# 300 mm wafer shipping box

**Who needs it, and why**
- Wafer makers send bare wafers to chip factories by road and air. They need a reusable front-opening box that goes straight onto the factory's load ports and hoists, without repacking.

**Goals and limits**
- Carry 25 wafers, 300 x 0.775 mm. They can be counted from outside with the box shut.
- Touch wafers only within 15 mm of their edge. With the door off, a robot can raise each by 4 mm.
- Wafers must not rub on their supports in transit, door up. Pass packed drop and vibration tests.
- Empty mass 6 kg at most; 430 mm wide and 375 mm deep at most.
- -20 to 60 °C in transit; washing at 70 °C in water with mild surfactant.
- Outside pressure changes by 25 kPa in 20 minutes: 1 kPa at most across the walls, and only clean air enters.
- No metal, grease or glue. Ageing parts change without tools.

**What it must fit**
- SEMI E57 pins, 12 mm across, at x ±115, 80 mm ahead of the wafer axis, and x 0, 120 mm behind; or the inner set. Groove apex 14.5 mm over datum.
- SEMI M31: pitch 10 mm, first wafer 44 mm over datum.
- SEMI E62 door: 365 x 307 mm, face 166 mm ahead of the axis, centre 166.5 mm over datum. Two keys at x ±129, heads 13.5 x 5 mm, quarter turn, 1.7 N m at most. Pins 9 mm across, 11 mm long, at x ±70, y ±105.
- SEMI E47.1 hoist flange: 142 mm square, top 337.3 mm over datum, static dissipative. It lifts twice the full weight.

**Business**
- 100,000 boxes a year; factory cost under US$60.
- We are a technical plastics firm with a cleanroom, toolroom, machining, thermoforming, moulding and welding. Suppliers offer stampings, springs, extrusions, elastomers, films and membranes.

---

**What the wafers, the port and the hoist ask for**

1. **Loads.** A wafer weighs 0.128 kg, so 25 weigh 3.2 kg. I set the empty design mass at 5.4 kg. The hoist load is then 2 x 8.6 kg x 9.81 = 170 N. I allow 3 N to hold each wafer, 75 N in all, and 45 N for the door seal. The door and its latches are therefore rated at 120 N.

2. **Fixed faces.** The standards fix the door, the wafer positions, the pins and the hoist flange. The underside stands 0.5 mm over the datum, so the box is 336.8 mm high. What stays free is how wafers are held, how the door locks, how the box breathes and how it is divided into pieces.

**Keeping wafers off their shelves in transit**

3. **Lift them as the door shuts.** Pressing wafers straight back would be simpler, but each would still lie on its shelves and rub there. Instead, two spring pads push each wafer 3 mm back into V grooves, 25 degrees either side of the rear centre. Its edge climbs 45 degree flanks by 1.85 mm and hangs clear. Lifting the rear half takes 0.63 N x tan(45° + 16.7°) = 1.2 N at a friction of 0.3, so 3 N leaves a margin.

4. **Shelves moulded with the shell.** Separate shelf combs would add moulds, joints that trap wash water and a tolerance on every slot. The cost aim rules them out. The core leaves through the front, so a shelf can have no raised front step. Each wafer rests on two beads at x ±140, over 2 x √(150² - 140²) = 108 mm. Above it there is 4.8 mm of free lift.

5. **A spring frame on the door.** The front retainer has two rows of 25 fingers, bent by up to 3.8 mm. They are 1.5 to 2.3 mm thick, which evens out the stress. Near the frame it is 1.5 N x 32 mm / (8 x 2.07² / 6) = 8.4 MPa. In a shock, shallow grooves at 64 degrees and a notched rib in the middle of the door catch the wafers.

**Locking four places with two quarter turns**

6. **Bars go up and down.** With sideways bars each key could reach only its own side edge. That makes two latches of 60 N each and leaves the long edges free. Upright bars give each key two latches, four in all, at 30 N each.

7. **Spiral slots, not a crank.** A crank that ends on dead centre and gives 8 mm in a quarter turn needs its pin at a radius of 8 mm. That runs into the key socket, whose corners lie at 7.5 mm, or the pin moves behind it and the door grows thicker. A cam disc with two spiral slots moves the pins from 32 to 24 mm radius. The first 10 degrees from locked have a constant radius, so door load cannot turn the cam back. At 40 N a bar the peak torque is 2 x 40 N x 9 mm = 0.72 N m before friction.

8. **Rollers at the tips.** They climb ramps in the rim and draw the door in by the last 1.2 mm. Drawn in, the tips stand 153 mm from the middle and the rim opening 154.5 mm. The bars are acetal, which slides on polycarbonate without grease. The axle could see 15 N x 12 mm / 2.8 mm³ = 64 MPa at its waist. That is about acetal's yield, so it is PEEK.

9. **A hollow door.** A solid slab 24 mm thick would weigh 3.2 kg, over half the limit. The casing has 3 mm walls and thin ribs, and two snap-on covers close the latch bays. An unbroken wall parts the latches from the wafer room, so their wear stays outside.

**Sealed, yet able to breathe**

10. **Filters, not a pressure-tight box.** Holding 25 kPa would load the door with about 0.105 m² x 25,000 Pa = 2.6 kN, far beyond these latches. Two membrane discs in the floor have 7.6 cm² open. About 24 litres of air must pass 24 x 0.25 / 20 = 0.3 l/min. At an assumed 0.4 l/min per cm² and kPa, that takes 0.1 kPa.

11. **A soft lip.** The gasket's lip is bent by 1.7 mm as drawn. A skirt on the door stops 0.1 mm short of the ledge, before the gasket is crushed.

**Standing on pins, hanging from a hoist**

12. **Separate flange and bottom plate.** The flange must be static dissipative and the shell must be clear, so one resin cannot serve both. The coupling grooves face down, across the pull of the shell's core, and would complicate its mould. Both pieces slide wedge feet under moulded rails, up to stops, and snap ahead of a lug. No screws are needed.

13. **No sideways play over the pins.** Two forks under the shell pinch the plate's keels by 0.06 mm and set the wafers true over the three grooves. Fore and aft, the plate's catch leaves 0.2 mm.

14. **Side handles in the shell.** In the factory the box travels by load port and hoist, and the brief asks for no grips. But people lift it out of its packing by hand, and without grips 8.6 kg can slip onto their feet. It is packed door up, so they lift it out with their fingers under the rim, which stands 29 mm out from the side walls. The rim has no lip there, so this grip is still to be tested, and a lip added if hands slip. For carrying the box upright, a ledge on each side wall leaves 25 mm for the fingers behind a 4 mm lip. It runs from the rim past the balance point, which I estimate at 30 mm ahead of the wafer axis. It thins toward the rear and leaves the mould with the wall, so it needs no extra piece or slide. Half the weight at the lip gives 42 N x 29 mm / (85 x 3.8² / 6) = 6 MPa at its root.

**Making it**

At 100,000 a year every piece we make is injection moulded.
- **Shell, clear PC:** 4 mm walls, sprue in the back wall, core through the front, one slide each for roof and floor. Main faces have 1 degree of draft, shelves and handles 0.6.
- **Door casing, PC:** central sprue and four slides. The inner catches lie in line with windows in the edge, so the same slides reach them.
- **Covers, cams, front retainer and bottom plate, PC:** moulds without slides; hooks and feet are formed through windows or at an edge.
- **Flange, dissipative PC:** four slides form the room between plate and feet.
- **Bars and rollers, acetal; axles, PEEK:** side core pins form the eyes and the rollers' bores.
- **Gasket and grommets, TPE:** barbs strip from the steel.
- **Bought:** two PTFE membrane discs on porous polyethylene, 25 x 2 mm.

**Assembly**

1. Wash and dry all moulded pieces.
2. Put a roller into each bar and press its axle in.
3. Lay the bars in the casing, tips through the edge windows.
4. Set the cams over the bar pins and snap on the covers.
5. Press in the gasket and clip in the front retainer.
6. Fit filters into grommets, and grommets into the floor.
7. Slide on the bottom plate and flange until they click.
8. Fit the door unlocked and turn both keys.

**Check against the brief**

- 25 wafers, pitch 10, first at 44 mm: met. Countable when shut: met, the shell is clear.
- Contact within 15 mm of the edge: met; 10.7 mm with the wafer centred, about 12 with it pushed sideways.
- Robot lift 4 mm: met, 4.8.
- No rubbing in transit: to be tested. I estimate the push falls to 1.9 N at 60 °C before creep; lifting needs as much if friction is 0.5. That leaves nothing for creep, so the rear grooves' flanks must be made less steep before release.
- Drop and vibration: to be tested. With only one wafer aboard, its fingers see an estimated 13.7 MPa, against 14 that PC bears for good. That is too close for an estimate: the retainer's frame must become stiffer, so that the fingers can be bent less for the same push in a full box.
- Mass 6 kg: met; 5.4 kg design mass, and the pieces as drawn come to about 4.5 kg.
- Width and depth: met, 387 x 340 mm.
- -20 to 60 °C and washing at 70 °C: to be tested. Alkalis and solvents would crack PC.
- Pressure 1 kPa: to be tested, about 0.1 expected. Only clean air: to be tested. Play and door bow may cut the gasket's squeeze from 30% to about 12%, and the handles' 6 mm roots may leave sink marks across the seal ledge. If the seal leaks, the lip must grow longer and the roots thinner.
- No metal, grease or glue: met. Tool-free change of gasket, filters and front retainer: met.
- Pins, door, key and flange sizes: met; the faces are drawn to the brief's sizes, with 14 x 5.3 mm slots for the 13.5 x 5 mm keys and holes 9.4 mm wide and at least 12 deep for the 9 x 11 mm pins.
- Key torque 1.7 N m: to be tested, about 1.3 expected with friction. The key socket has little reserve at the full 1.7, so its 1.8 mm walls must become thicker.
- Hoist load 170 N: to be tested; a lift at one point stresses the flange more than a lift under two edges.
- Volume: moulds and snap fits suit it.
- Cost US$60: not costed. One-piece shelves, snap fits and moulds without slides serve it; the side handles add about 50 g of PC, and wafer stops will add more.

Without front steps, the shelves cannot keep wafers in if an open box is tipped forward. Wafers that slide out break into sharp pieces. This need is missed: before release the box needs clip-in stops ahead of the shelves, and the model has none. Still to be worked out are a height that holds a wafer yet lets a robot lift it over, a hold in the shell that its core can leave through the front, and joints that drain wash water.

design.py (build123d, millimetres) builds the pieces and their assembly, and ends with product, the parts list, where each made piece names the folder of its shop programs. Its other words: bodies: what moves as one, the first standing still; joins: how the copies of a body hold; joints: a tree, each at 0 in the pose drawn; after: joints that move first; holds_by: the pair that keeps a setting, or hand, or load; stops: copies that meet at the end of a range; followers: pushed along until they touch; order: each copy with the way it comes from, and how far; show: about six seconds of the product at work; comes_out: pulls right out; pushed: stays until it is moved on; limbs: a latch, tab or flap that bends as part of its piece; yearly: how many are made in a year; spec: the ratings, loads, sizes and flows of such a product; aside: pushed off its place meanwhile. Part 1 of 2:

FILE: design.py
"""Front opening shipping box for 25 wafers of 300 mm."""
from math import atan2, cos, degrees, pi, radians, tan

from build123d import *


DRAFT, RIB_DRAFT = 1, 0.6
LEAN, RIB_LEAN = tan(radians(DRAFT)), tan(radians(RIB_DRAFT))
PLAY = 0.25  # running fits
BARB, SNAP_GAP = 0.8, 0.1  # how far a snap hook catches, and the room under it
THIN, BLEND = 2, 1  # light walls; inside corners
CUT = Mode.SUBTRACT

# Standard faces. A depth counts inward from the door's face.
MID_Z, DATUM = 166, 166.5  # the door's centre over the floor, and over the coupling pins' feet
FACE_Y, DOOR_W, DOOR_H, DOOR_R = 166, 365, 307, 20  # FOUP door, SEMI E62
KEY_X, KEY_W, KEY_L, KEY_DEPTH, TURN = 129, 5.3, 14, 12, 90  # latch key sockets, SEMI E62
REG_X, REG_Y, REG_D, REG_SLOT, REG_DEPTH = 70, 105, 9.4, 11, 12  # registration holes, SEMI E62
PINS, APEX = [(-115, -80), (115, -80), (0, 120)], 14.5  # FOUP base, SEMI E57
WAFER_R, WAFER_T, SLOTS, PITCH, FIRST = 150, 0.775, 25, 10, 44  # wafer slots, SEMI M31
LIFT, SET_BACK, SEAT = 1.85, 3, 0.2  # a clamped wafer has climbed and moved back so far, and stays so far off a groove's root
# The middle wafer, clamped. It is level with the centre of the door on its lower pads, so the door fits either way up.
STACK_Z = FIRST - DATUM + WAFER_T / 2 + LIFT + (SLOTS - 1) * PITCH / 2

# Shell
WALL = 4
HALF_W, HALF_H, EDGE_R = 155.5, 140, 10  # the tub at the wafers' axis
SHOULDER_Y, WAIST, BACK_X, BACK_Y, PLAN_R = 37, (133, 87), 125, 174, 20  # its plan follows the wafers
GAP, LEDGE, GUIDE_AT = 1, 28, (158, 125)  # room round the door, depth of the seal ledge, centring pads
RIM_W, RIM_R, RIM_T, RIM_RIB = 387, 30, 3.5, 2.5  # front flange
RIM_DEPTH, COLLAR_X = LEDGE + WALL, DOOR_W / 2 + GAP + WALL
RELIEF_Z, LOOP_Z, EAR_Z, EAR_X = 58, 25, (113, 133), 190.5  # on the rim's sides
TOE, WING_Z = [(173, -153), (182, -MID_Z)], -158  # the rim's feet
HOOD_W, KNOB_X, POCKET_W, POCKET_TOP = 47, 27, 41, 162  # latch pockets
RAMP_RISE, RAMP_RUN, RAMP_X = 1.2, 2, 8
FIN_X, FIN_Y, FIN_Z = 165, 12, 125  # the rear end of a side fin
HANDLE = [(147, 81), (147, 75), (180, 75), (180, 71), (186, 71), (186, 81)]  # a side handle's section at the seal ledge; it ends with the fins
SHELF_X, SHELF_Y, SHELF_T = 138, (-72, -58, 71), 1.3  # y: lead-in, tip, and the rear end inside the wall
BEAD_X, BEAD_Y, BEAD_W, BEAD_H = 140, -56, 0.3, 1.7
PORT_Y, PORT_D = -115, 29  # two breather ports in the floor

# Mount on roof and floor: two pairs of hooked rails that take wedge-shaped feet. Pairs are (front, rear).
RAIL_Y, INNER_X, OUTER_X = (-47, 23), (43, 37), (97, 103)
RAIL_W, RAIL_H, FOOT_T = 7.5, 7, 2.6
STOP_X, STOP_T, STOP_H = (52, 86), 5, 6
SILL_Y, SPINE_X, SADDLE_X, LOW_RIB = -59, 5, 10, 2.5
LUG_Y, LUG_W, LUG_L, LUG_H, LUG_LEAN = 62, 12, 8, 3, tan(radians(10))  # its face leans as a barb swings, and locks by friction
CATCH = 2.5  # deeper than the roof flexes under the hoist
TONGUE_Z, TONGUE_W, TONGUE_T = 3.75, 14, 2.5
KEEL_Y, KEEL_L, KEEL_T, KEEL_GRIP = (-101, 0), 14, 3, 0.06  # two forks under the floor pinch the bottom plate's keels

# Robotic flange, SEMI E47.1
HEIGHT, FLANGE, FLANGE_T, CORNER = 336.8, 142, 8, 13
FLANGE_FLOOR, FLANGE_RIM = 3.5, 2.5
FLANGE_Z = HEIGHT - FLANGE_T - MID_Z - HALF_H  # its underside over the roof
NOTCH_W, NOTCH_DEPTH = 12, 7
NOTCHES = {0: (0, -30, 50), 90: (0, -30), 180: (0, 50), 270: (0,)}  # front, right, rear and left edge
CONE_R, STEM_R, ISLAND = 22.5, 5.5, (66, 70, 5)
DIMPLE_X, DIMPLE_Y, DIMPLE_L, DIMPLE_W = 61, 32, 17, 13
GABLE_L, GABLE_W, GABLE_H = 19, 20, 4
LEG_X, LEG_Y, LEG_T = 51, 31, 3.5
NECK_Y = 58  # the hoist's gripper has the room beyond it
TONGUE_Y, TONGUE_GAP, TONGUE_LIFT = 30, 0.4, 3

# Door casing and covers
DOOR_WALL, RIB, COVER_T, COVER_GAP = 3, 1.9, 2.5, 0.6
BED, STEP, FLOOR = 16.8, 18, 21  # depths of the bars' bed and the two floors
BACK, STOP_GAP = FLOOR + DOOR_WALL, 0.1  # a skirt stops the door before the gasket is crushed
PANEL_X, PAD_R, STEP_X, STEP_R, BOSS_D = 48, 26, 89, 27.5, 15
OBLONG_L, OBLONG_W, OBLONG_R, OBLONG_DEPTH, OBLONG_PITCH = 66, 30, 8, 4, 60
TIE_PITCH, STRINGER_X = 17, 23  # ribs behind the centre
CROSS_Y, BED_Y, STUB_Y, STUB_L = (19, 61), (67, 115), (45, 85, 125), 11  # ribs in the bays
TAB_L, GUSSET_L, GUSSET_PITCH = 4, 5, 18  # beside the covers' inner hooks
MIDDLE_RIB, MIDDLE_VEE = 2.5, 1.5  # the notched rib between the front retainer's fingers
LEAD_IN = 0.8  # at key slots and registration holes
SEAL_INSET, GROOVE_W, GROOVE_DEPTH, HUMP_W = 14, 2.4, 4.5, 8
HOOK_X, HOOK_Y, HOOK_W, HOOK_WINDOW = 88, (52, 100), 10, 5
HOOK_T, HOOK_DEPTH, HOOK_NOSE, HOOK_LEDGE = 1.5, 12.5, 3, 1.4
HOOK_GAP = COVER_GAP - HOOK_DEPTH * LEAN  # from a hook's root to the edge that it catches

# Latch
CAM_R, CAM_FLAT, HUB_D, THRUST_R = 37.5, 30, 25.5, 28
CAM_GAP = [(7, CAM_R), (7, 20), (15, 11), (CAM_R, 11), (CAM_R, 6), (CAM_FLAT, 6)]  # the bite out of each side of the disc
GRIP_Y, GRIP_R = (23, 27.5, 32), 1.5  # finger grips in each bite
CAM_FRONT, CAM_T, CAM_BACK = 3.25, 2.5, 8.5
PIN_D, PIN_R, STROKE, DWELL = 6, 32, 8, 10
NOSE_R, DETENT, DETENT_RAMPS = 41.5, 2.5, (7, 5)  # the detent ring steps in so far, over these angles: open, locked
FINGER_L, FINGER_T = 20, 1.4
FINGER = [(26, -26), (32, -FINGER_L), (37, -9), (38, -4), (NOSE_R, -0.3), (NOSE_R, 0.3), (39.5, 3)]  # its outer side
BAR_W, BAR_START, HEAD_Y, BAR_RIB_X = 39, 12, 125, 5
BAR_T, BAR_WALL, CELL_PITCH = 8, 2.5, 9
GUIDE_X = BAR_W / 2 + PLAY + RIB / 2  # from a bar's middle to its guide ribs
BAR_DEPTH = CAM_BACK + PLAY + BAR_T / 2
TRUNNION_Y, TRUNNION_D, TRUNNION_L = (76, HEAD_Y), 4, 5
ROLLER_Y, ROLLER_D, ROLLER_L = 158, 6, 29
AXLE_D, AXLE_L, EYE_D = 3.2, 35, 3.4
BORE_D, BORE_L, WAIST_D, WAIST_L = 3.14, 8, 3.06, 2  # the roller grips the axle's middle and clicks into its waist

# Front retainer
FRAME_W, FRAME_H, FRAME_RAIL = 90.25, 256, 6.5
LEAF = [(4, 4.25), (9, 4.25), (13, 2), (25, 2), (32, 4), (40.7, 4)]  # a finger, from its pad to the frame: x, half width
LEAF_T = (1.5, 1.5, 1.5, 2.3, 2, 2.1)  # its thickness at each of these, for an even stress
LEAF_R, HEEL_R = 10, 2.5  # blends at both ends of a finger's neck, and where its leg meets the frame
FRAME_T, FRAME_DEPTH, LEAF_LEG = 2.5, 10.5, 9.2
BLADE_T, BLADE_H, BLADE_SLOT, SLOT_RIB = 2.25, 6.8, 2, 2.2  # the rails stand in tapered slots of the door
PAD_VEE, PAD_MOUTH, PAD_TILT = 4.5, 3.6, 4  # a pad's groove: depth, half width, and the slope that bending takes out
PRELOAD, OVERTRAVEL = 3.8, 1  # a full box keeps about 3 N a wafer
CLIP_X, CLIP_W, CLIP_T, CLIP_TOP = 30, 10, 1.8, 30.5  # four clips catch under staples that the door's slides can reach

# Rear retainers and side rests: columns of grooves, moulded with the shell
REAR_ANGLE, REAR_W = 25, 14
REAR_WALL, REAR_CELLS, REAR_WEB = 3.2, 5, 2.5
TOOTH = [(-4.8, 1.5), (-4.1, 3.5), (-3.5, 3.5), (0, 0), (1.5, 1.5)]  # height over a groove's root, and how far it stands out
SIDE_ANGLE, SIDE_GAP, SIDE_TOOTH, SIDE_X, SIDE_Y = 64, 0.1, 0.5, 134, 67  # lower teeth, just clear of the wafers

# Breather filters
FILTER_D, FILTER_T, FILTER_BORE = 25, 2, 22
GROMMET_D, GROMMET_LIP, GROMMET_BARB, GROMMET_SQUEEZE = 34, 1.5, 1, 0.2

# Gasket
GASKET_RIB, GASKET_BARB, GASKET_T, GASKET_HEEL, LIP_T = 3.5, 0.35, 1.4, 17, 0.8
LIP_ROOT, LIP_TIP = (12.6, 0.7), (5.4, 5.3)  # inset from the door's edge, depth behind its back; the ledge bends it by 0.7 to 1.7

# Bottom plate
PLATE, PLATE_R = [(142, -112), (142, -10), (112, 60), (45, 145)], 15
PLATE_T, PLATE_RIM, PLATE_RIB, PLATE_RIB_X, PLATE_RIB_Y = 3, 13, 2.2, 26, (-59, 74)
VEE_L, VEE_OVER = 54, 14  # a groove takes the outer and the inner pin: its length, and how far it runs past the outer
HOLD_DOWN, HOLD_DOWN_Y = (40, 24, 4), -35
DRAINS, DRAIN_D = [(0, -75), (60, -90), (50, 95), (19, 82)], 6
PEDESTAL_H = MID_Z - HALF_H - FOOT_T
PAWL_Y, PAWL_GAP, THUMB_Y, PAWL_WINDOW = 12, 0.2, 48, (20, 57)

FACE = Plane.XZ.offset(FACE_Y)  # the door's face, from the shell's origin
SLOPE = Plane.XY.rotated((-DRAFT, 0, 0))  # roof and floor close in toward the back
ROOF = Plane(Pos(0, 0, HALF_H) * SLOPE.location)
UNDERSIDE = Plane(Rot(0, 180, 0) * ROOF.location)
PORTS = [UNDERSIDE.location * Pos(x, PORT_Y) for x in (KEY_X, -KEY_X)]
PADS = [(REG_X, REG_Y), (-REG_X, -REG_Y)]
BOSSES = [(-REG_X, REG_Y), (REG_X, -REG_Y)]
LATCHES = [Location((x, 0), turn) for x in (-KEY_X, KEY_X) for turn in (0, 180)]
COVER_X, COVER_Y = DOOR_W / 2 - DOOR_WALL - COVER_GAP, DOOR_H / 2 - DOOR_WALL - COVER_GAP
HOOKS = [Location((x, side * y), side * turn) for side in (1, -1) for x, y, turn in (  # a cover's hooks, each with its barb toward +x
    (HOOK_X, COVER_Y, 90),
    *[(x, y, 0) for x in (COVER_X, KEY_X - GUIDE_X - RIB / 2 - HOOK_GAP) for y in HOOK_Y],
    (PANEL_X + HOOK_LEDGE + HOOK_GAP, HOOK_Y[0], 180))]
STAPLE_Y = REG_Y + PAD_R - DOOR_WALL + 0.5


def at(depth):
    """The plane at a depth behind the door's face, for the pieces of the door."""
    return Plane.XY.offset(-depth)


def drafted(sketch, amount, angle=DRAFT, mode=Mode.ADD, blend=0):
    """Extrudes a sketch with draft: at a positive angle it narrows as it leaves its plane. blend rounds its far edges."""
    plane = sketch.workplanes[0]
    neutral = Plane(plane.origin, z_dir=plane.z_dir * amount)
    solids = extrude(amount=amount, mode=Mode.PRIVATE).solids()
    solids = [s.draft(s.faces() - s.faces().filter_by(plane), neutral, angle) for s in solids]
    if blend:
        solids = [s.fillet(blend, s.faces().sort_by(Axis(neutral.location))[-1].edges()) for s in solids]
    add(solids, mode=mode)


def patch(x0, x1, y0, y1, mode=Mode.ADD):
    """A rectangle given by its sides."""
    Polygon((x0, y0), (x1, y0), (x1, y1), (x0, y1), mode=mode)


def symmetric(half, mode=Mode.ADD):
    """A polygon given by its right half."""
    Polygon(*half, *[(-x, y) for x, y in reversed(half)], mode=mode)


def outline(inset, mode=Mode.ADD):
    """The door's outline, moved inward."""
    RectangleRounded(DOOR_W - 2 * inset, DOOR_H - 2 * inset, DOOR_R - inset, mode=mode)


def panel(grow, mode=Mode.ADD):
    """The door's raised centre with its two suction pads."""
    Rectangle(2 * (PANEL_X + grow), 2 * (REG_Y + PAD_R + grow), mode=mode)
    for x, y in PADS:
        SlotCenterPoint((x / 2, y), (x, y), 2 * (PAD_R + grow), mode=mode)


def tub(inset):
    """The shell behind the seal ledge, as a solid; with an inset, the room in it."""
    front = LEDGE - FACE_Y - 2 * inset
    with BuildPart() as p:
        with BuildSketch() as s:
            symmetric([(HALF_W - y * LEAN, y) for y in (front, SHOULDER_Y)] + [WAIST, (BACK_X, BACK_Y)])
            fillet(s.vertices().filter_by(lambda v: v.Y > 0), PLAN_R)
            if inset:
                offset(amount=-inset)
        extrude(amount=MID_Z, both=True)
        for side in (ROOF, UNDERSIDE):
            split(bisect_by=side.offset(-inset), keep=Keep.BOTTOM)
        roof_and_floor = p.faces().filter_by(lambda f: abs(f.normal_at().Z) > 0.9)
        fillet(roof_and_floor.edges().sort_by(Axis.Y)[2:], EDGE_R - inset)
    return p.part


def feet(play=0):
    """The two wedges that slide under a mount's rails from behind, up to its stops; with play, their slots."""
    front, rear = RAIL_Y[0], RAIL_Y[1] + play
    with BuildPart() as p:
        with BuildSketch():
            Polygon((INNER_X[0] - play, front), (OUTER_X[0] + play, front), (OUTER_X[1] + play, rear), (INNER_X[1] - play, rear))
        extrude(amount=RAIL_H)
        top = Location((INNER_X[1], front, FOOT_T + play / 2), (DRAFT + RIB_DRAFT, RIB_DRAFT, 0))
        split(bisect_by=Plane(top), keep=Keep.BOTTOM)
        mirror(about=Plane.YZ)
    return p.part


def mount():
    """Rails, stops and catch lug, standing on the roof or hanging under the floor."""
    front, rear = RAIL_Y
    with BuildPart() as p:
        with BuildSketch() as s:
            for x0, x1 in (INNER_X, OUTER_X):
                line = [(x0, front - STOP_T), (x0, front), (x1, rear)]
                Polygon(*[(x + RAIL_W / 2, y) for x, y in line], *[(x - RAIL_W / 2, y) for x, y in reversed(line)])
        drafted(s, RAIL_H)
        add(feet(PLAY), mode=CUT)
        with BuildSketch() as s:
            patch(*STOP_X, front - STOP_T, front)
        drafted(s, STOP_H, blend=2 * BLEND)
        with BuildSketch(Plane.YZ):
            Polygon((LUG_Y, 0), (LUG_Y + LUG_L, 0), (LUG_Y + 1.5, LUG_H), (LUG_Y + LUG_H * LUG_LEAN, LUG_H))
        extrude(amount=LUG_W / 2)
        mirror(about=Plane.YZ)
    return p.part


def tongue(root, end, gap):
    """A spring catch that lies level over a mount. Its barb climbs the lug and drops in a gap ahead of it."""
    with BuildPart() as p:
        with BuildSketch(Plane.YZ):
            patch(root, end, TONGUE_Z, TONGUE_Z + TONGUE_T)
            face = [(LUG_Y - gap + z * LUG_LEAN, z) for z in (LUG_H - CATCH, TONGUE_Z)]
            Polygon((LUG_Y - LUG_L, TONGUE_Z), (LUG_Y - 2, LUG_H - CATCH), *face)
        extrude(amount=TONGUE_W / 2, both=True)
    return p.part


def latch_pocket():
    """The room for a bar's tip in the rim. It drains to the rear; the roller climbs two ramped ribs."""
    mouth, seat = DOOR_H / 2 + GAP, BAR_DEPTH - ROLLER_D / 2
    with BuildPart() as p:
        with BuildSketch(at(RIM_T)) as s:
            patch(-POCKET_W / 2, POCKET_W / 2, DOOR_H / 2, POCKET_TOP)
        drafted(s, -RIM_DEPTH, -DRAFT)
        with BuildSketch(*[Plane.YZ.offset(k * RAMP_X) for k in (-1, 1)]):
            Polygon((mouth, -RIM_T), (mouth + 0.1, RAMP_RISE - seat), (mouth + RAMP_RUN, -seat), (MID_Z, -seat), (MID_Z, -RIM_T))
        extrude(amount=RIM_RIB / 2, both=True, mode=CUT)
    return p.part


def shelf():
    """A shelf that thickens toward the back for draft. The wafer's edge lies on the level crest of its bead, z = 0."""
    with BuildPart() as p:
        for y, tip in zip(SHELF_Y, (HALF_W - WALL / 2, SHELF_X, SHELF_X - 1.5)):
            grow = (y - SHELF_Y[0]) * RIB_LEAN
            with BuildSketch(Plane.XZ.offset(-y)):
                patch(tip, HALF_W, -BEAD_H - SHELF_T - grow, grow - BEAD_H)
        loft(ruled=True)
        for y in (BEAD_Y, SHELF_Y[-1]):
            crest = BEAD_W / 2 + (y - BEAD_Y) * RIB_LEAN
            with BuildSketch(Plane.XZ.offset(-y)), Locations((BEAD_X, 0)):
                symmetric([(crest + 0.7, -2), (crest, 0)])
        loft(ruled=True)
        add(tub(WALL / 2), mode=Mode.INTERSECT)
    return p.part


def groove_root(angle, gap=0):
    """Where a column of grooves meets the clamped wafers, at an angle from the back. Its y points away from them."""
    return Pos(0, SET_BACK, STACK_Z) * Rot(0, 0, -angle) * Pos(0, WAFER_R + SEAT + gap)


def grooves(size=1):
    """The room before a column of grooves. A long lower flank lifts the wafer; the short upper one lets a robot raise it."""
    teeth = [(-size * out, (k - SLOTS // 2) * PITCH + z) for k in range(SLOTS) for z, out in TOOTH]
    with BuildPart() as p:
        with BuildSketch(Plane.YZ):
            Polygon((-REAR_W, -MID_Z), (teeth[0][0], -MID_Z), *teeth, (teeth[0][0], MID_Z), (-REAR_W, MID_Z))
        extrude(amount=REAR_W, both=True)
    return p.part


def wafer_rests():
    """A rear retainer that stands on the back wall, and a side rest behind the shelves."""
    rear, side = groove_root(REAR_ANGLE), groove_root(SIDE_ANGLE, SIDE_GAP)
    x, y, _ = rear.position
    with BuildPart() as p:
        for left, right, front in ((x - REAR_W / 2, x + REAR_W / 2, y - 8), (SIDE_X, SIDE_X + REAR_W / 2, SIDE_Y)):
            with BuildSketch(Plane.XZ.offset(-front)) as s:
                patch(left, right, -HALF_H, HALF_H)
            drafted(s, front - BACK_Y, -DRAFT)
        add([rear * grooves(), side * grooves(SIDE_TOOTH)], mode=CUT)
        add(tub(WALL / 2), mode=Mode.INTERSECT)
    return p.part


def rear_cells():
    """The rear retainers are cored from outside, so that they hold no water in the wafer room."""
    rear, pitch = groove_root(REAR_ANGLE), 2 * (HALF_H - BACK_Y * LEAN - THIN) / REAR_CELLS
    with BuildPart() as p:
        with BuildSketch(Plane.XZ.offset(-BACK_Y)) as s:
            with Locations((rear.position.X, 0)), GridLocations(0, pitch, 1, REAR_CELLS):
                RectangleRounded(REAR_W + 1.5 - 2 * REAR_WALL, pitch - REAR_WEB, 2 * BLEND)
        drafted(s, BACK_Y - rear.position.Y + WALL)
        split(bisect_by=Plane(rear * Plane.XZ.location).offset(-THIN), keep=Keep.BOTTOM)
        mirror(about=Plane.YZ)
    return p.part


def ports():
    """The breather ports through the floor."""
    with BuildPart() as p:
        with BuildSketch(Plane.XY.offset(-WALL)) as s:
            Circle(PORT_D / 2)
        drafted(s, 2 * WALL, -2 * DRAFT)
    return [place * p.part for place in PORTS]


def make_shell():
    """Origin on the wafers' axis, at the height of the door's centre."""
    edge, root = RIM_W / 2, COLLAR_X - WALL / 2
    with BuildPart() as p:
        # Rim: front flange and collar, with latch hoods, side loops, ribs and feet
        with BuildSketch(FACE) as s:
            RectangleRounded(RIM_W, 2 * MID_Z, RIM_R)
            Rectangle(RIM_W, 2 * RELIEF_Z, mode=CUT)
            symmetric(TOE)
        drafted(s, -RIM_T)
        with BuildSketch(FACE) as s:
            patch(KEY_X - HOOD_W / 2, KEY_X + HOOD_W / 2, 0, MID_Z)
            for x in (SPINE_X, KEY_X - KNOB_X, KEY_X + KNOB_X):
                patch(x - RIM_RIB / 2, x + RIM_RIB / 2, 0, MID_Z)
            patch(root, edge, 0, LOOP_Z)
            patch(root, edge, RELIEF_Z, RELIEF_Z + RIM_RIB)
            for z in EAR_Z:
                patch(root, EAR_X, z - RIM_RIB / 2, z + RIM_RIB / 2)
            mirror(about=Plane.XZ)
            Polygon(*TOE, *[(x - WALL, z) for x, z in reversed(TOE)])
            patch(TOE[0][0] + 1, edge, WING_Z - RIM_RIB / 2, WING_Z + RIM_RIB / 2)
            mirror(about=Plane.YZ)
            outline(-GAP - WALL)
        drafted(s, -RIM_DEPTH)
        with BuildSketch(FACE) as s:
            with GridLocations(2 * EAR_X - WALL, sum(EAR_Z), 2, 2):
                Rectangle(WALL, EAR_Z[1] - EAR_Z[0])
        drafted(s, -RIM_T - THIN)
        for turn in (0, 180):  # the ledge's back leans for the mould's slides
            back = Rot(0, turn, 0) * Location((0, RIM_DEPTH - FACE_Y, HALF_H), (90 + DRAFT, 0, 0))
            split(bisect_by=Plane(back))
        with BuildSketch(FACE.offset(-RIM_T)) as s:
            patch(COLLAR_X, edge - RIM_RIB, RIM_RIB - LOOP_Z, LOOP_Z - RIM_RIB)
            mirror(about=Plane.YZ)
        drafted(s, -RIM_DEPTH, -DRAFT, CUT)
        # Tub, with a fin along each corner, a handle on each side and a mount on roof and floor
        add(tub(0))
        with BuildSketch(FACE.offset(-LEDGE)) as s:
            Polygon(*HANDLE)
            mirror(about=Plane.YZ)
            with GridLocations(2 * HALF_W, 2 * FIN_Z, 2, 2):
                Rectangle(2 * (FIN_X - HALF_W), WALL)
        drafted(s, LEDGE - FACE_Y - FIN_Y, RIB_DRAFT)
        with Locations(ROOF, UNDERSIDE):
            add(mount())
        # Sill, spine and saddle on the roof; two forks under the floor
        with BuildSketch(ROOF) as s:
            patch(0, INNER_X[0] - 2, SILL_Y, SILL_Y + LOW_RIB)
            patch(SPINE_X - 1, SPINE_X + 1, LEDGE + 1 - FACE_Y, SILL_Y + 2 * LOW_RIB)
            patch(SADDLE_X - LOW_RIB, SADDLE_X, -STEM_R, STEM_R)
            mirror(about=Plane.YZ)
        drafted(s, LOW_RIB, 3)
        with BuildSketch(UNDERSIDE) as s:
            with Locations(*[(0, y) for y in KEEL_Y]), GridLocations(2 * (KEEL_T - TONGUE_Z * LEAN) - KEEL_GRIP, 0, 2, 1):
                SlotOverall(KEEL_L, KEEL_T, rotation=90)
        drafted(s, RAIL_H)
        # Door seat with its guide pads and latch pockets
        with BuildSketch(FACE) as s:
            outline(-GAP)
            with GridLocations(2 * GUIDE_AT[0], DOOR_H + 2 * (PLAY + WALL), 2, 2):
                Circle(WALL, mode=CUT)
            with GridLocations(DOOR_W + 2 * (PLAY + WALL), 2 * GUIDE_AT[1], 2, 2):
                Circle(WALL, mode=CUT)
        drafted(s, -LEDGE, mode=CUT)
        with Locations(*[FACE.location * place for place in LATCHES]):
            add(latch_pocket(), mode=CUT)
        # Wafer room, breather ports and shelves
        add([tub(WALL), *ports()], mode=CUT)
        right = shelf()
        with Locations(*[(0, 0, FIRST - DATUM + k * PITCH) for k in range(SLOTS)]):
            add([right, right.mirror(Plane.YZ)])
        # Rear retainers and side rests
        right = wafer_rests()
        add([right, right.mirror(Plane.YZ)])
        add(rear_cells(), mode=CUT)
    return p.part


def make_filter_grommet():
    """Buttons into a port from below, and is squeezed between port and filter. The floor's underside is z = 0."""
    bore, seat, barrel = FILTER_BORE / 2, FILTER_D / 2 - GROMMET_SQUEEZE, PORT_D / 2 + GROMMET_SQUEEZE
    barb, top = PORT_D / 2 + GROMMET_BARB, -WALL - GROMMET_LIP - 0.5
    with BuildPart() as p:
        with BuildSketch(Plane.XZ):
            outside = [(GROMMET_D / 2, GROMMET_LIP), (GROMMET_D / 2, 0), (barrel, 0), (barrel, -WALL), (barb, -WALL), (barb, -WALL - 0.5), (barrel - 0.5, top)]
            inside = [(seat, top), (bore, -WALL), (bore, 0), (seat, GROMMET_LIP)]
            Polygon(*reversed(outside + inside))
            patch(0, seat, -(WALL + FILTER_T) / 2, (FILTER_T - WALL) / 2, CUT)
        revolve()
    return p.part


def make_filter():
    """A PTFE membrane on a stiff porous disc."""
    with BuildPart() as p:
        Cylinder(FILTER_D / 2, FILTER_T)
    return p.part


def gable_groove():
    """The V groove that runs in under the flange's front notch."""
    with BuildPart() as p:
        with BuildSketch(Plane.XZ.offset(FLANGE / 2)):
            symmetric([(GABLE_H + 1.5, FLANGE_Z - 1), (0.5, FLANGE_Z + GABLE_H)])
        extrude(amount=-GABLE_L)
        split(bisect_by=Plane(Location((0, GABLE_L - FLANGE / 2 - 1, FLANGE_Z), (120, 0, 0))))
    return p.part


def make_robotic_flange():
    """Origin on the roof, over the wafers' axis."""
    top, floor, clear = FLANGE_Z + FLANGE_T, FLANGE_Z + FLANGE_FLOOR, LUG_H + 0.5
    with BuildPart() as p:
        # Notched plate with a raised rim
        with BuildSketch(Plane.XY.offset(FLANGE_Z)) as plate:
            Rectangle(FLANGE, FLANGE)
            chamfer(plate.vertices(), CORNER)
            with Locations(*[Rot(0, 0, turn) * Pos(x, -FLANGE / 2) for turn, places in NOTCHES.items() for x in places]):
                symmetric([(NOTCH_W / 2, 0), (0.5, NOTCH_DEPTH)], CUT)
        drafted(plate, FLANGE_T)
        with BuildSketch(Plane.XY.offset(top)) as s:
            offset(plate.sketch_local, -FLANGE_RIM, kind=Kind.INTERSECTION)
        drafted(s, floor - top, mode=CUT, blend=BLEND)
        with BuildSketch(Plane.XY.offset(floor)) as s:
            RectangleRounded(*ISLAND)
        drafted(s, -1, mode=CUT)
        # The underside rises to all four sides, for the mould's slides
        for side in (1, -1):
            split(bisect_by=Plane(Location((side * LEG_X, 0, FLANGE_Z), (0, -side * RIB_DRAFT, 0))))
        with BuildSketch(Plane.YZ):
            Polygon((NOTCH_DEPTH - FLANGE / 2 + 1, FLANGE_Z), (LEG_Y - 1, FLANGE_Z - 1), (FLANGE / 2 - NOTCH_DEPTH - 1, FLANGE_Z))
        extrude(amount=LEG_X - 1, both=True)
        # Two hollow dimples beside the rim
        for z, wall, mode in ((floor, 0, Mode.ADD), (FLANGE_Z, FLANGE_RIM, CUT)):
            with BuildSketch(Plane.XY.offset(z)) as s:
                with Locations((DIMPLE_X, DIMPLE_Y), (-DIMPLE_X, DIMPLE_Y)):
                    Rectangle(DIMPLE_L - 2 * wall, DIMPLE_W - 2 * wall)
            drafted(s, 4, 30, mode)
        # A gable over the groove behind the front notch
        for z, width, length in ((floor, GABLE_W, GABLE_L), (floor + GABLE_H, THIN, GABLE_L - GABLE_H)):
            with BuildSketch(Plane.XY.offset(z)):
                patch(-width / 2, width / 2, NOTCH_DEPTH + 1 - FLANGE / 2, length - FLANGE / 2)
        loft(ruled=True)
        add(gable_groove(), mode=CUT)
        # Centre cone with its stem
        mouth, bore = floor + 1, STEM_R - FLANGE_RIM
        neck = mouth - CONE_R + bore
        with BuildSketch(Plane.XZ):
            Polygon((0, clear), (STEM_R - 0.2, clear), (STEM_R, neck - 1), (CONE_R + 1.5, mouth - 2), (CONE_R + 1, mouth), (0, mouth))
        revolve()
        with BuildSketch(Plane.XZ):
            Polygon((0, clear + FLANGE_RIM), (bore - 0.2, clear + FLANGE_RIM), (bore, neck), (CONE_R, mouth), (0, mouth))
        revolve(mode=CUT)
        # Legs, cross wall and feet
        with BuildSketch(Plane.XY.offset(FLANGE_Z)) as s:
            Polygon((LEG_X - LEG_T + 0.6, -LEG_Y), (LEG_X, -LEG_Y), (LEG_X, LEG_Y), (LEG_X - LEG_T, LEG_Y))
            patch(0, LEG_X, LEG_Y - LEG_T, LEG_Y)
            mirror(about=Plane.YZ)
        drafted(s, LUG_H - FLANGE_Z, RIB_DRAFT)
        add(SLOPE * feet())
        # Catch: a tongue that is lifted by its end, up to a rib, to free the flange
        add(SLOPE * tongue(TONGUE_Y, FLANGE / 2 - 1, TONGUE_GAP))
        with BuildSketch(Plane.XZ.offset(-NECK_Y)) as s:
            patch(-THIN / 2, THIN / 2, TONGUE_Z + TONGUE_T + TONGUE_LIFT - NECK_Y * LEAN, FLANGE_Z + 1)
        drafted(s, NECK_Y - TONGUE_Y, -RIB_DRAFT)
    return p.part


def plate_windows():
    """The cored room under each foot of the bottom plate, and the windows under its two toes."""
    front, rear = RAIL_Y
    with BuildPart() as p:
        with BuildSketch() as s:
            patch(INNER_X[1] - 2, STOP_X[0] - 2, front - 1, rear + 1)
            patch(*STOP_X, front + 2, rear - 2)
            patch(STOP_X[1] + 2, OUTER_X[1] + 2, front - 1, rear + 1)
            mirror(about=Plane.YZ)
        drafted(s, PEDESTAL_H)
    return p.part


def under_pawl():
    """The window in the bottom plate, and the room above it up to the pawl."""
    (width, length), height = PAWL_WINDOW, MID_Z - HALF_H - TONGUE_Z - 1
    with BuildPart() as p:
        with BuildSketch(Plane.XY.offset(height)) as s:
            patch(-width / 2, width / 2, PAWL_Y, PAWL_Y + length)
        drafted(s, -height, -3 * DRAFT)
    return p.part


def make_bottom_plate():
    """FOUP base: origin on its underside, under the wafers' axis."""
    floor = Plane(Pos(0, 0, MID_Z) * UNDERSIDE.location)
    apex = APEX + MID_Z - DATUM
    pins = [Location(pin, degrees(atan2(pin[1], pin[0]))) for pin in PINS]
    vees = [place * Pos(VEE_OVER - VEE_L / 2, 0) for place in pins]
    with BuildPart() as p:
        # Ribbed tray
        with BuildSketch() as plan:
            symmetric(PLATE)
            fillet(plan.vertices(), PLATE_R)
        drafted(plan, PLATE_RIM)
        with BuildSketch(Plane.XY.offset(PLATE_RIM)) as s:
            offset(plan.sketch, -PLATE_RIB)
            with Locations(*[(0, y) for y in PLATE_RIB_Y]):
                Rectangle(2 * PLATE[0][0], PLATE_RIB, mode=CUT)
            with GridLocations(2 * PLATE_RIB_X, 0, 2, 1):
                Rectangle(PLATE_RIB, 2 * BACK_Y, mode=CUT)
        drafted(s, PLATE_T - PLATE_RIM, RIB_DRAFT, CUT, BLEND)
        # Three 90 degree grooves, each under a post that bears on the shell
        with BuildSketch(Plane.XY.offset(apex)) as s:
            with Locations(*pins):
                Rectangle(12, PLATE_T)
        drafted(s, 2 * apex)
        split(bisect_by=floor)
        for wall, height, mode in ((3.5, apex + 2, Mode.ADD), (0, apex - 0.5, CUT)):
            for place in vees:
                for z in (0, height):
                    with BuildSketch(Plane(place).offset(z)):
                        SlotOverall(VEE_L + 1.5 * wall - z / 10, 2 * (apex + wall - z))
                loft(ruled=True, mode=mode)
        # Two pedestals with the feet for the shell's rails
        with BuildSketch(Plane.XY.offset(PEDESTAL_H)) as s:
            patch(STOP_X[0] - 3, STOP_X[1] + 3, *RAIL_Y)
            mirror(about=Plane.YZ)
        drafted(s, -PEDESTAL_H, -RIB_DRAFT)
        add(plate_windows(), mode=CUT)
        add(floor * feet())
        # Two keels, each braced by a cross wall, set the shell true over the grooves
        for y in KEEL_Y:
            top = floor.from_local_coords((0, y, TONGUE_Z)).Z
            with BuildSketch(Plane.XY.offset(top)) as s, Locations((0, y)):
                SlotCenterPoint((0, 1), (0, 1 - KEEL_L / 2), KEEL_T)
                patch(-TONGUE_W / 2 - 1, TONGUE_W / 2 + 1, KEEL_L / 2 + 1, PAWL_Y)
            drafted(s, 1 - top, -DRAFT)
        # The pawl springs from the rear cross wall. A thumb frees it by pushing its tab forward
        add(under_pawl(), mode=CUT)
        add(floor * tongue(PAWL_Y - 2, LUG_Y + 2, PAWL_GAP))
        with BuildSketch(Plane.XY.offset(THIN)) as s, Locations((0, THUMB_Y)):
            Rectangle(TONGUE_W - 2, TONGUE_T)
        drafted(s, floor.origin.Z - TONGUE_Z - THIN, -RIB_DRAFT)
        # The hold-down opening, and a drain for each closed cell
        with BuildSketch() as s:
            with Locations(*DRAINS):
                Circle(DRAIN_D / 2)
            mirror(about=Plane.YZ)
            with Locations((0, HOLD_DOWN_Y)):
                RectangleRounded(*HOLD_DOWN)
        drafted(s, PLATE_T, -DRAFT, CUT)
    return p.part


def edge_windows():
    """The openings in the door's edge and ribs for the bars, the covers' hooks and the front retainer's clips. They also drain the door."""
    hook = -HOOK_W / 2 - PLAY, HOOK_W / 2 + PLAY, -BED, SNAP_GAP - HOOK_DEPTH
    bar = -BAR_W / 2 - PLAY, BAR_W / 2 + PLAY, -BED, -CAM_BACK
    with BuildPart() as p:
        with BuildSketch(Plane.XZ.offset(WALL - DOOR_H / 2)) as s:
            for x, window in ((KEY_X, bar), (HOOK_X, hook)):
                with Locations((x, 0)):
                    patch(*window)
        drafted(s, -2 * WALL, -DRAFT)
        # Inner catches lie in line with a window in the edge, for a slide in place of a lifter
        for x, y in zip((REG_X, KEY_X - GUIDE_X), HOOK_Y):
            with BuildSketch(Plane.YZ.offset(x - RIB)), Locations((y, 0)):
                patch(*hook)
            extrude(amount=DOOR_W / 2 + WALL + RIB - x)
        with BuildSketch(Plane.XZ.offset(-STAPLE_Y)), Locations((CLIP_X, 0)):
            patch(-CLIP_W / 2 - PLAY, CLIP_W / 2 + PLAY, -LEDGE, -BACK - 1)
        extrude(amount=STAPLE_Y - DOOR_H / 2 - WALL)
        mirror(about=Plane.XZ)
        mirror(about=Plane.YZ)
    return p.part


def make_door_casing():
    """Origin in the middle of the door's face, z outward."""
    inner_x, inner_y, hollow = DOOR_W / 2 - 2, DOOR_H / 2 - 2, PANEL_X - DOOR_WALL
    with BuildPart() as p:
        # Tray, with the hump over the gasket groove, the bars' beds and the stepped floor
        with BuildSketch() as s:
            outline(0)
        drafted(s, STOP_GAP - LEDGE)
        with BuildSketch() as s:
            outline(DOOR_WALL)
        drafted(s, -FLOOR, mode=CUT, blend=BLEND)
        with BuildSketch(at(FLOOR)) as s:
            outline(SEAL_INSET - HUMP_W / 2)
            outline(SEAL_INSET + HUMP_W / 2, CUT)
            for y in BED_Y:
                patch(STEP_X - 1, DOOR_W / 2 - SEAL_INSET, y - RIB / 2, y + RIB / 2)
            mirror(about=Plane.XZ)
            mirror(about=Plane.YZ)
        drafted(s, FLOOR - BED)
        with BuildSketch(at(FLOOR)) as step:
            Rectangle(2 * STEP_X, 2 * REG_Y)
            with GridLocations(0, 2 * REG_Y, 1, 2):
                SlotCenterToCenter(2 * REG_X, 2 * STEP_R)
        drafted(step, FLOOR - STEP)
        # Ribs that guide the bars and carry the covers; a ring and a stop rib for each cam
        with BuildSketch(at(FLOOR)) as s:
            for x, start in ((KEY_X - GUIDE_X, NOSE_R), (KEY_X + GUIDE_X, NOSE_R), (REG_X, 0), (PANEL_X - 2, REG_Y), (0, REG_Y)):
                patch(x - RIB / 2, x + RIB / 2, start, inner_y)
            for y, end in zip(CROSS_Y, (STEP_X - 1, KEY_X - GUIDE_X)):
                patch(0, end, y - RIB / 2, y + RIB / 2)
            patch(0, REG_X, REG_Y - PAD_R + 1, REG_Y - PAD_R + 1 + RIB)
            for y in STUB_Y:
                patch(DOOR_W / 2 - STUB_L, inner_x, y - RIB / 2, y + RIB / 2)
            with Locations(*[(KEY_X - GUIDE_X, y) for y in HOOK_Y]), GridLocations(0, GUSSET_PITCH, 1, 2):
                patch(-GUSSET_L, 0, -RIB / 2, RIB / 2)
            mirror(about=Plane.XZ)
            mirror(about=Plane.YZ)
        drafted(s, FLOOR - COVER_T, RIB_DRAFT)
        with BuildSketch(at(BAR_DEPTH + TRUNNION_D / 2 + PLAY)) as s:
            with Locations(*[place * Pos(0, y - STROKE / 2) for place in LATCHES for y in TRUNNION_Y]):
                patch(-GUIDE_X - RIB, GUIDE_X + RIB, -STROKE / 2 - TRUNNION_D / 2 - WALL, (STROKE + TRUNNION_D) / 2 + GAP)
        drafted(s, BED, -DRAFT, CUT)
        with BuildSketch(at(FLOOR)) as s:
            with GridLocations(2 * KEY_X, 0, 2, 1):
                Circle(HUB_D / 2 + THIN)
                Circle(HUB_D / 2 + 0.05, mode=CUT)
        drafted(s, FLOOR - CAM_BACK - 2, RIB_DRAFT)
        with BuildSketch(at(FLOOR)) as s:
            with GridLocations(2 * KEY_X, 0, 2, 1):
                Rectangle(HUB_D + THIN, DOOR_WALL)
        drafted(s, FLOOR - STEP, RIB_DRAFT)
        # Raised centre, suction pads and bosses, hollowed from behind
        with BuildSketch() as s:
            panel(0)
            with Locations(*BOSSES):
                Circle(BOSS_D / 2)
        drafted(s, -FLOOR, -DRAFT)
        with BuildSketch(at(LEDGE)) as s:
            outline(DOOR_WALL)
        drafted(s, LEDGE - BACK, mode=CUT)
        with BuildSketch(at(BACK)) as s:
            offset(step.sketch_local, -DOOR_WALL)
        drafted(s, FLOOR - STEP, mode=CUT, blend=BLEND)
        with BuildSketch(at(DOOR_WALL)) as s:
            panel(-DOOR_WALL)
        drafted(s, -FLOOR, -DRAFT, CUT)
        with BuildSketch() as s:
            with Locations(*PADS):
                Circle(BOSS_D / 2)
        drafted(s, -REG_DEPTH - DOOR_WALL)
        # Ledges beside the centre for the covers' inner hooks
        with BuildSketch(at(HOOK_DEPTH - SNAP_GAP)) as s:
            with GridLocations(2 * PANEL_X, 2 * HOOK_Y[0], 2, 2):
                Rectangle(2 * HOOK_LEDGE, HOOK_W)
        drafted(s, THIN)
        # Behind the centre: ribs, and a slot for each rail of the front retainer
        with BuildSketch(at(DOOR_WALL)) as s:
            with GridLocations(STRINGER_X, 0, 3, 1):
                Rectangle(RIB, 2 * (REG_Y + PAD_R - 1))
            with GridLocations(0, OBLONG_PITCH, 1, 4), GridLocations(0, TIE_PITCH, 1, 2):
                Rectangle(2 * (hollow - BLADE_SLOT - 1), RIB)
        drafted(s, -DOOR_WALL)
        with BuildSketch(at(DOOR_WALL)) as s:
            for x in (hollow - BLADE_SLOT - SLOT_RIB, hollow):
                patch(x, x + SLOT_RIB, 1 - REG_Y - PAD_R, REG_Y + PAD_R - 1)
            mirror(about=Plane.YZ)
        drafted(s, DOOR_WALL - FRAME_DEPTH)
        # The notched middle rib catches the wafers in a shock
        crest = FACE_Y - WAFER_R + SET_BACK - SEAT - OVERTRAVEL + MIDDLE_VEE
        with BuildSketch(at(DOOR_WALL)) as s:
            Rectangle(MIDDLE_RIB, SLOTS * PITCH - 1)
        drafted(s, DOOR_WALL - crest)
        with BuildSketch(Plane.YZ), Locations((0, -crest)), GridLocations(PITCH, 0, SLOTS, 1):
            Polygon((-MIDDLE_VEE, 0), (MIDDLE_VEE, 0), (0, MIDDLE_VEE))
        extrude(amount=MIDDLE_RIB, both=True, mode=CUT)
        # Staples for the front retainer's clips
        with BuildSketch(at(FLOOR)) as s:
            with GridLocations(2 * CLIP_X, 2 * STAPLE_Y + SLOT_RIB, 2, 2):
                Rectangle(CLIP_W + 2 * DOOR_WALL, SLOT_RIB)
        drafted(s, FLOOR - CLIP_TOP, RIB_DRAFT)
        # Four oblong recesses
        for wall, mode in ((DOOR_WALL, Mode.ADD), (0, CUT)):
            with BuildSketch() as s:
                with GridLocations(0, OBLONG_PITCH, 1, 4):
                    RectangleRounded(OBLONG_L + 2 * wall, OBLONG_W + 2 * wall, OBLONG_R + wall)
            drafted(s, -OBLONG_DEPTH - wall, 25, mode, BLEND + wall)
        # Registration: holes above, slots below
        for places, depth in ((PADS, REG_DEPTH), (BOSSES, STEP)):
            for grow, deep, angle, blend in ((0, depth, RIB_DRAFT, BLEND), (2 * LEAD_IN, 2 * LEAD_IN, 35, 0)):
                with BuildSketch() as s:
                    with Locations(places[0]):
                        Circle((REG_D + grow) / 2)
                    with Locations(places[1]):
                        SlotOverall(REG_SLOT + grow, REG_D + grow, rotation=degrees(atan2(places[1][1], places[1][0])))
                drafted(s, -deep, angle, CUT, blend)
        # Gasket groove and edge windows
        with BuildSketch(at(BACK)) as s:
            outline(SEAL_INSET - GROOVE_W / 2)
            outline(SEAL_INSET + GROOVE_W / 2, CUT)
        drafted(s, GROOVE_DEPTH, mode=CUT, blend=BLEND / 2)
        add(edge_windows(), mode=CUT)
    return p.part


def make_cover():
    """The right bay's cover, about the door's origin. Turned half round it fits the left bay."""
    with BuildPart() as p:
        # Plate, with a window over each barb, and the upright slot that a T key turns behind (SEMI E62)
        with BuildSketch(at(COVER_T)) as s:
            outline(DOOR_WALL + COVER_GAP)
            patch(-DOOR_W, PANEL_X + COVER_GAP, -DOOR_H, DOOR_H, CUT)
            panel(COVER_GAP, CUT)
            with Locations((KEY_X, 0)):
                Rectangle(KEY_W, KEY_L, mode=CUT)
            with Locations(BOSSES[1]):
                Circle(BOSS_D / 2 + PLAY, mode=CUT)
            with Locations(*HOOKS):
                patch(0, HOOK_WINDOW, -HOOK_W / 2, HOOK_W / 2, CUT)
        drafted(s, COVER_T)
        # The slot's lead-in, and the ring round it
        with BuildSketch() as s, Locations((KEY_X, 0)):
            Rectangle(KEY_W + LEAD_IN, KEY_L + LEAD_IN)
        drafted(s, -LEAD_IN, 35, CUT)
        with BuildSketch() as s, Locations((KEY_X, 0)):
            Circle(HUB_D / 2 + 0.5)
            Circle(HUB_D / 2 - 0.5, mode=CUT)
        drafted(s, -0.4, 20, CUT)
        # Detent ring: two quarters stand in, and the cam's fingers drop off their ends
        with BuildSketch(Plane(Pos(KEY_X, 0, -COVER_T))) as s:
            for grow, mode in ((THIN, Mode.ADD), (0, CUT)):
                quarters = (NOSE_R + grow, -0.5, TURN + 1), (NOSE_R - DETENT + grow, TURN + DETENT_RAMPS[0], TURN - sum(DETENT_RAMPS))
                with BuildLine():
                    arcs = [CenterArc((0, 0), r, turn + start, size) for turn in (0, 180) for r, start, size in quarters]
                    for before, after in zip(arcs, arcs[1:] + arcs):
                        Line(before @ 1, after @ 0)
                make_face(mode=mode)
        drafted(s, COVER_T - CAM_BACK + PLAY)
        # Beads keep the cam in its ring. Tabs keep the bars on their beds, and the cover true between the guide ribs
        with BuildSketch(Plane(Pos(KEY_X, 0, -COVER_T))) as s:
            Circle(THRUST_R)
            Circle(THRUST_R - THIN, mode=CUT)
            with PolarLocations(0, 2), GridLocations(2 * BAR_RIB_X, 0, 2, 1):
                patch(-0.5, 0.5, HUB_D / 2, CAM_R)
        drafted(s, COVER_T + PLAY - CAM_FRONT)
        with BuildSketch(at(COVER_T)) as s:
            with Locations(*[(KEY_X, side * y) for y in HOOK_Y for side in (1, -1)]), GridLocations(BAR_W + 2 * PLAY - TAB_L, HOOK_W + 2 * THIN, 2, 2):
                Rectangle(TAB_L, RIB)
        drafted(s, COVER_T - CAM_BACK)
        # Snap hooks: round the edge, and beside the bars
        with BuildSketch(Plane.XZ):
            tip, end = HOOK_GAP + BARB, -HOOK_DEPTH - HOOK_NOSE
            Polygon((0, -COVER_T), (0.2, -HOOK_DEPTH), (tip, -HOOK_DEPTH), (tip, -HOOK_DEPTH - 0.5), (0, end), (0.25 - HOOK_T, end), (-HOOK_T, -COVER_T))
        hook = extrude(amount=HOOK_W / 2, both=True, mode=Mode.PRIVATE)
        with Locations(*HOOKS):
            add(hook)
    return p.part


def cam_track(width):
    """One spiral slot: a dwell at the locked end, then a smooth fall by the stroke."""
    rise = TURN - DWELL
    radii = [(a, PIN_R - STROKE * (1 - cos(pi * max(a - DWELL, 0) / rise)) / 2) for a in range(0, TURN + 1, 5)]
    with BuildSketch() as s:
        with BuildLine():
            path = Spline(*[Vector(0, r).rotate(Axis.Z, a) for a, r in radii], tangents=[(-1, 0), (0, -1)], mode=Mode.PRIVATE)
            outer, inner = [Spline(*[path @ (k / 18) + (path % (k / 18)).rotate(Axis.Z, side) * width / 2 for k in range(19)]) for side in (-90, 90)]
            for end, way in ((0, -1), (1, 1)):
                ThreePointArc(outer @ end, path @ end + (path % end) * way * width / 2, inner @ end)
        make_face()
    return s.sketch


def make_cam():
    """Drawn locked, with its axis on the origin; the door's face is z = 0."""
    slot = PIN_D + PLAY
    with BuildPart() as p:
        with BuildSketch(at(CAM_FRONT + CAM_T)) as s:
            Circle(CAM_R)
            with PolarLocations(0, 2):
                Polygon((CAM_FLAT, -FINGER_L), (NOSE_R, -FINGER_L), (NOSE_R, CAM_R), *CAM_GAP, mode=CUT)
                with Locations(*[(CAM_GAP[0][0], y) for y in GRIP_Y]):
                    Circle(GRIP_R)
        drafted(s, CAM_T)
        # Spiral slots, walled on the back
        for width, mode in ((slot + 2 * THIN, Mode.ADD), (slot, CUT)):
            with BuildSketch(at(CAM_FRONT + CAM_T)):
                with PolarLocations(0, 2):
                    add(cam_track(width))
            extrude(amount=CAM_FRONT + CAM_T - CAM_BACK, mode=mode)
        # Detent fingers
        for depth in (CAM_FRONT, CAM_BACK - PLAY):
            with BuildSketch(at(CAM_FRONT + CAM_T)) as s:
                with PolarLocations(0, 2):
                    Polygon(*FINGER, *[(x - FINGER_T, y) for x, y in reversed(FINGER)])
            drafted(s, CAM_FRONT + CAM_T - depth, RIB_DRAFT)
        # Hub with the key socket, cored from behind
        for depth in (COVER_T + PLAY, FLOOR - PLAY):
            with BuildSketch(at(CAM_FRONT + CAM_T)) as s:
                Circle(HUB_D / 2)
            drafted(s, CAM_FRONT + CAM_T - depth, RIB_DRAFT)
        with BuildSketch(at(CAM_FRONT + CAM_T)) as s:
            Circle(HUB_D / 2 - THIN)
        drafted(s, -FLOOR, -RIB_DRAFT, CUT)
        with BuildSketch(at(CAM_FRONT + CAM_T)) as s:
            RectangleRounded(KEY_W + 2 * RIB, KEY_L + 2 * RIB, RIB)
        drafted(s, CAM_FRONT - KEY_DEPTH, RIB_DRAFT)
        with BuildSketch(at(KEY_DEPTH)) as s:
            Rectangle(KEY_W, KEY_L)
        drafted(s, KEY_DEPTH, -RIB_DRAFT, CUT)
        # Two quarters of the hub's end are cut away: the casing's stop rib lies in them
        with BuildSketch(at(STEP - PLAY)):
            with PolarLocations(0, 2):
                patch(-DOOR_WALL / 2, HUB_D, -DOOR_WALL / 2, HUB_D)
        extrude(amount=-FLOOR, mode=CUT)
    return p.part


def make_latch_bar():
    """Drawn locked and pointing up: origin on the cam's axis, z = 0 in the middle of its thickness."""
    half, tip = BAR_W / 2, ROLLER_Y + ROLLER_D / 2
    throat, fork = HUB_D / 2 + THIN + 2 * PLAY, tip - ROLLER_D - 2 * GAP
    with BuildPart() as p:
        with BuildSketch() as s:
            symmetric([(half, BAR_START), (half, tip - 6), (half - 3, tip)])
            with Locations((0, BAR_START)):
                Circle(throat, mode=CUT)
            patch(-ROLLER_L / 2 - PLAY, ROLLER_L / 2 + PLAY, fork, tip, CUT)
        drafted(s, BAR_T / 2)
        mirror(about=Plane.XY)
        # Ribbed channel in front; the head is cored from behind
        with BuildSketch(Plane.XY.offset(BAR_T / 2)) as s:
            patch(3 - half, half - 3, PIN_R + PIN_D / 2 + BAR_WALL, HEAD_Y)
            with GridLocations(2 * BAR_RIB_X, 0, 2, 1):
                Rectangle(RIB, 2 * tip, mode=CUT)
            with Locations((0, TRUNNION_Y[0])):
                Rectangle(2 * BAR_RIB_X, RIB, mode=CUT)
        drafted(s, BAR_WALL - BAR_T, mode=CUT, blend=BLEND)
        with BuildSketch(Plane.XY.offset(-BAR_T / 2)) as s:
            patch(BAR_WALL - half, half - BAR_WALL, BAR_START + 9, PIN_R + PIN_D / 2)
            with Locations((0, BAR_START)):
                Circle(throat + BAR_WALL, mode=CUT)
            with GridLocations(CELL_PITCH, 0, 4, 1):
                patch((THIN - CELL_PITCH) / 2, (CELL_PITCH - THIN) / 2, HEAD_Y + BAR_WALL, fork - BAR_WALL)
        drafted(s, BAR_T - BAR_WALL, mode=CUT)
        # Cam pin, guide pins and the eyes for the roller's axle
        with BuildSketch(Plane.XY.offset(BAR_T / 2)):
            with Locations((0, PIN_R)):
                Circle(PIN_D / 2)
                Circle(PIN_D / 2 - 1.75, mode=CUT)
        extrude(amount=CAM_BACK - CAM_FRONT - CAM_T)
        with Locations(*[(side * (half + TRUNNION_L / 2 - 0.5), y) for y in TRUNNION_Y for side in (1, -1)]):
            Cylinder(TRUNNION_D / 2, TRUNNION_L + 1, rotation=(0, 90, 0))
        with BuildSketch(Plane.YZ):
            with Locations((ROLLER_Y, 0)):
                Circle(EYE_D / 2)
        extrude(amount=half, both=True, mode=CUT)
    return p.part


def make_roller():
    """A sleeve along x. Its bore has a bead and a tight land in the middle, and widens to both ends."""
    half, land, bead = ROLLER_L / 2, BORE_D / 2, WAIST_D / 2
    with BuildPart() as p:
        with BuildSketch():
            bore = [(0, bead), (WAIST_L / 4, bead), (WAIST_L / 2, land), (BORE_L / 2, land), (half, land + half * RIB_LEAN)]
            Polygon(*bore, (half, ROLLER_D / 2), (0, ROLLER_D / 2))
            mirror(about=Plane.YZ)
        revolve(axis=Axis.X)
    return p.part


def make_axle():
    """Slips through a bar's eyes, turns in them, and is pressed into the roller."""
    half, r, waist = AXLE_L / 2, AXLE_D / 2, WAIST_D / 2
    with BuildPart() as p:
        with BuildSketch():
            symmetric([(half, 0), (half, r - 0.3), (half - 0.6, r), (WAIST_L / 2 + 0.2, r), (WAIST_L / 2, waist)])
        revolve(axis=Axis.X)
    return p.part


def behind_fingers():
    """The opening of the front retainer's frame, up to the backs of its fingers."""
    with BuildPart() as p:
        with BuildSketch() as s:
            Rectangle(FRAME_W - 2 * FRAME_RAIL, SLOTS * PITCH + 1.5)
        drafted(s, -LEAF_LEG, 2 * DRAFT)
        fillet(p.edges().filter_by(Axis.Y).group_by(Axis.Z)[0], 2 * BLEND)
    return p.part

def make_front_retainer():
    """A frame with two rows of 25 spring fingers, each with a grooved pad. Its seat is z = 0, and the wafers lie toward -z."""
    root, catch = FACE_Y - WAFER_R + SET_BACK - SEAT + PRELOAD - FRAME_DEPTH, FRAME_DEPTH + SNAP_GAP - LEDGE
    groove = Location(((LEAF[0][0] + LEAF[1][0]) / 2, 0, -root), (0, -PAD_TILT, 0))
    height = LEAF_LEG + max(LEAF_T)
    with BuildPart() as finger:
        # Tapered leaf on its leg
        with BuildSketch(at(height)) as s:
            Polygon(*[(x, -y) for x, y in LEAF], *reversed(LEAF))
            fillet(s.vertices().sort_by(Axis.X)[4:8], LEAF_R)
        drafted(s, height, -DRAFT)
        with BuildSketch(Plane.XZ):
            face = [(x, -LEAF_LEG - t) for (x, _), t in zip(LEAF, LEAF_T)]
            Polygon(*face, (FRAME_W / 2, -height - 1), (0, -height - 1))
        extrude(amount=PITCH / 2, both=True, mode=CUT)
        # Grooved pad
        with BuildSketch(at(LEAF_LEG)) as s:
            patch(LEAF[0][0], LEAF[1][0], -LEAF[0][1], LEAF[0][1])
        drafted(s, -PITCH)
        with BuildSketch(Plane(groove * Plane.YZ.location)):
            Polygon((0, 0), (-PAD_MOUTH, -PAD_VEE), (PAD_MOUTH, -PAD_VEE))
            patch(-PITCH, PITCH, -PITCH, -PAD_VEE)
        extrude(amount=PITCH / 2, both=True, mode=CUT)
        mirror(about=Plane.YZ)
    with BuildPart() as p:
        # A clip at each corner, with a square shoulder and a tab to free it by
        with BuildSketch(*[Plane.YZ.offset(x) for x in (-CLIP_X, CLIP_X)]):
            edge, tip, top = FRAME_H / 2, STAPLE_Y + 0.1 + BARB, FRAME_DEPTH - CLIP_TOP - 1
            outside = [(edge, 0), (edge + 0.2, catch + 3), (tip, catch + 0.5), (tip, catch), (edge + 0.2, catch), (edge + 0.1, top)]
            Polygon(*outside, (edge + 0.3 - CLIP_T, top), (edge - CLIP_T, 0))
        extrude(amount=CLIP_W / 2, both=True)
        mirror(about=Plane.XZ)
        # Frame, with a blade under each rail
        with BuildSketch() as s:
            Rectangle(FRAME_W, FRAME_H)
        drafted(s, -FRAME_T)
        with BuildSketch() as s:
            with GridLocations(FRAME_W - BLADE_T, 0, 2, 1):
                Rectangle(BLADE_T, FRAME_H)
        drafted(s, BLADE_H)
        with GridLocations(0, PITCH, 1, SLOTS):
            add(finger.part)
        add(behind_fingers(), mode=CUT)
        on_frame = p.edges().filter_by(Axis.Y).filter_by_position(Axis.Z, -FRAME_T - 0.1, 0.1 - FRAME_T)
        fillet(on_frame.filter_by(lambda e: 0 < abs(e.center().X) - LEAF[-1][0] < 1), HEEL_R)
    return p.part
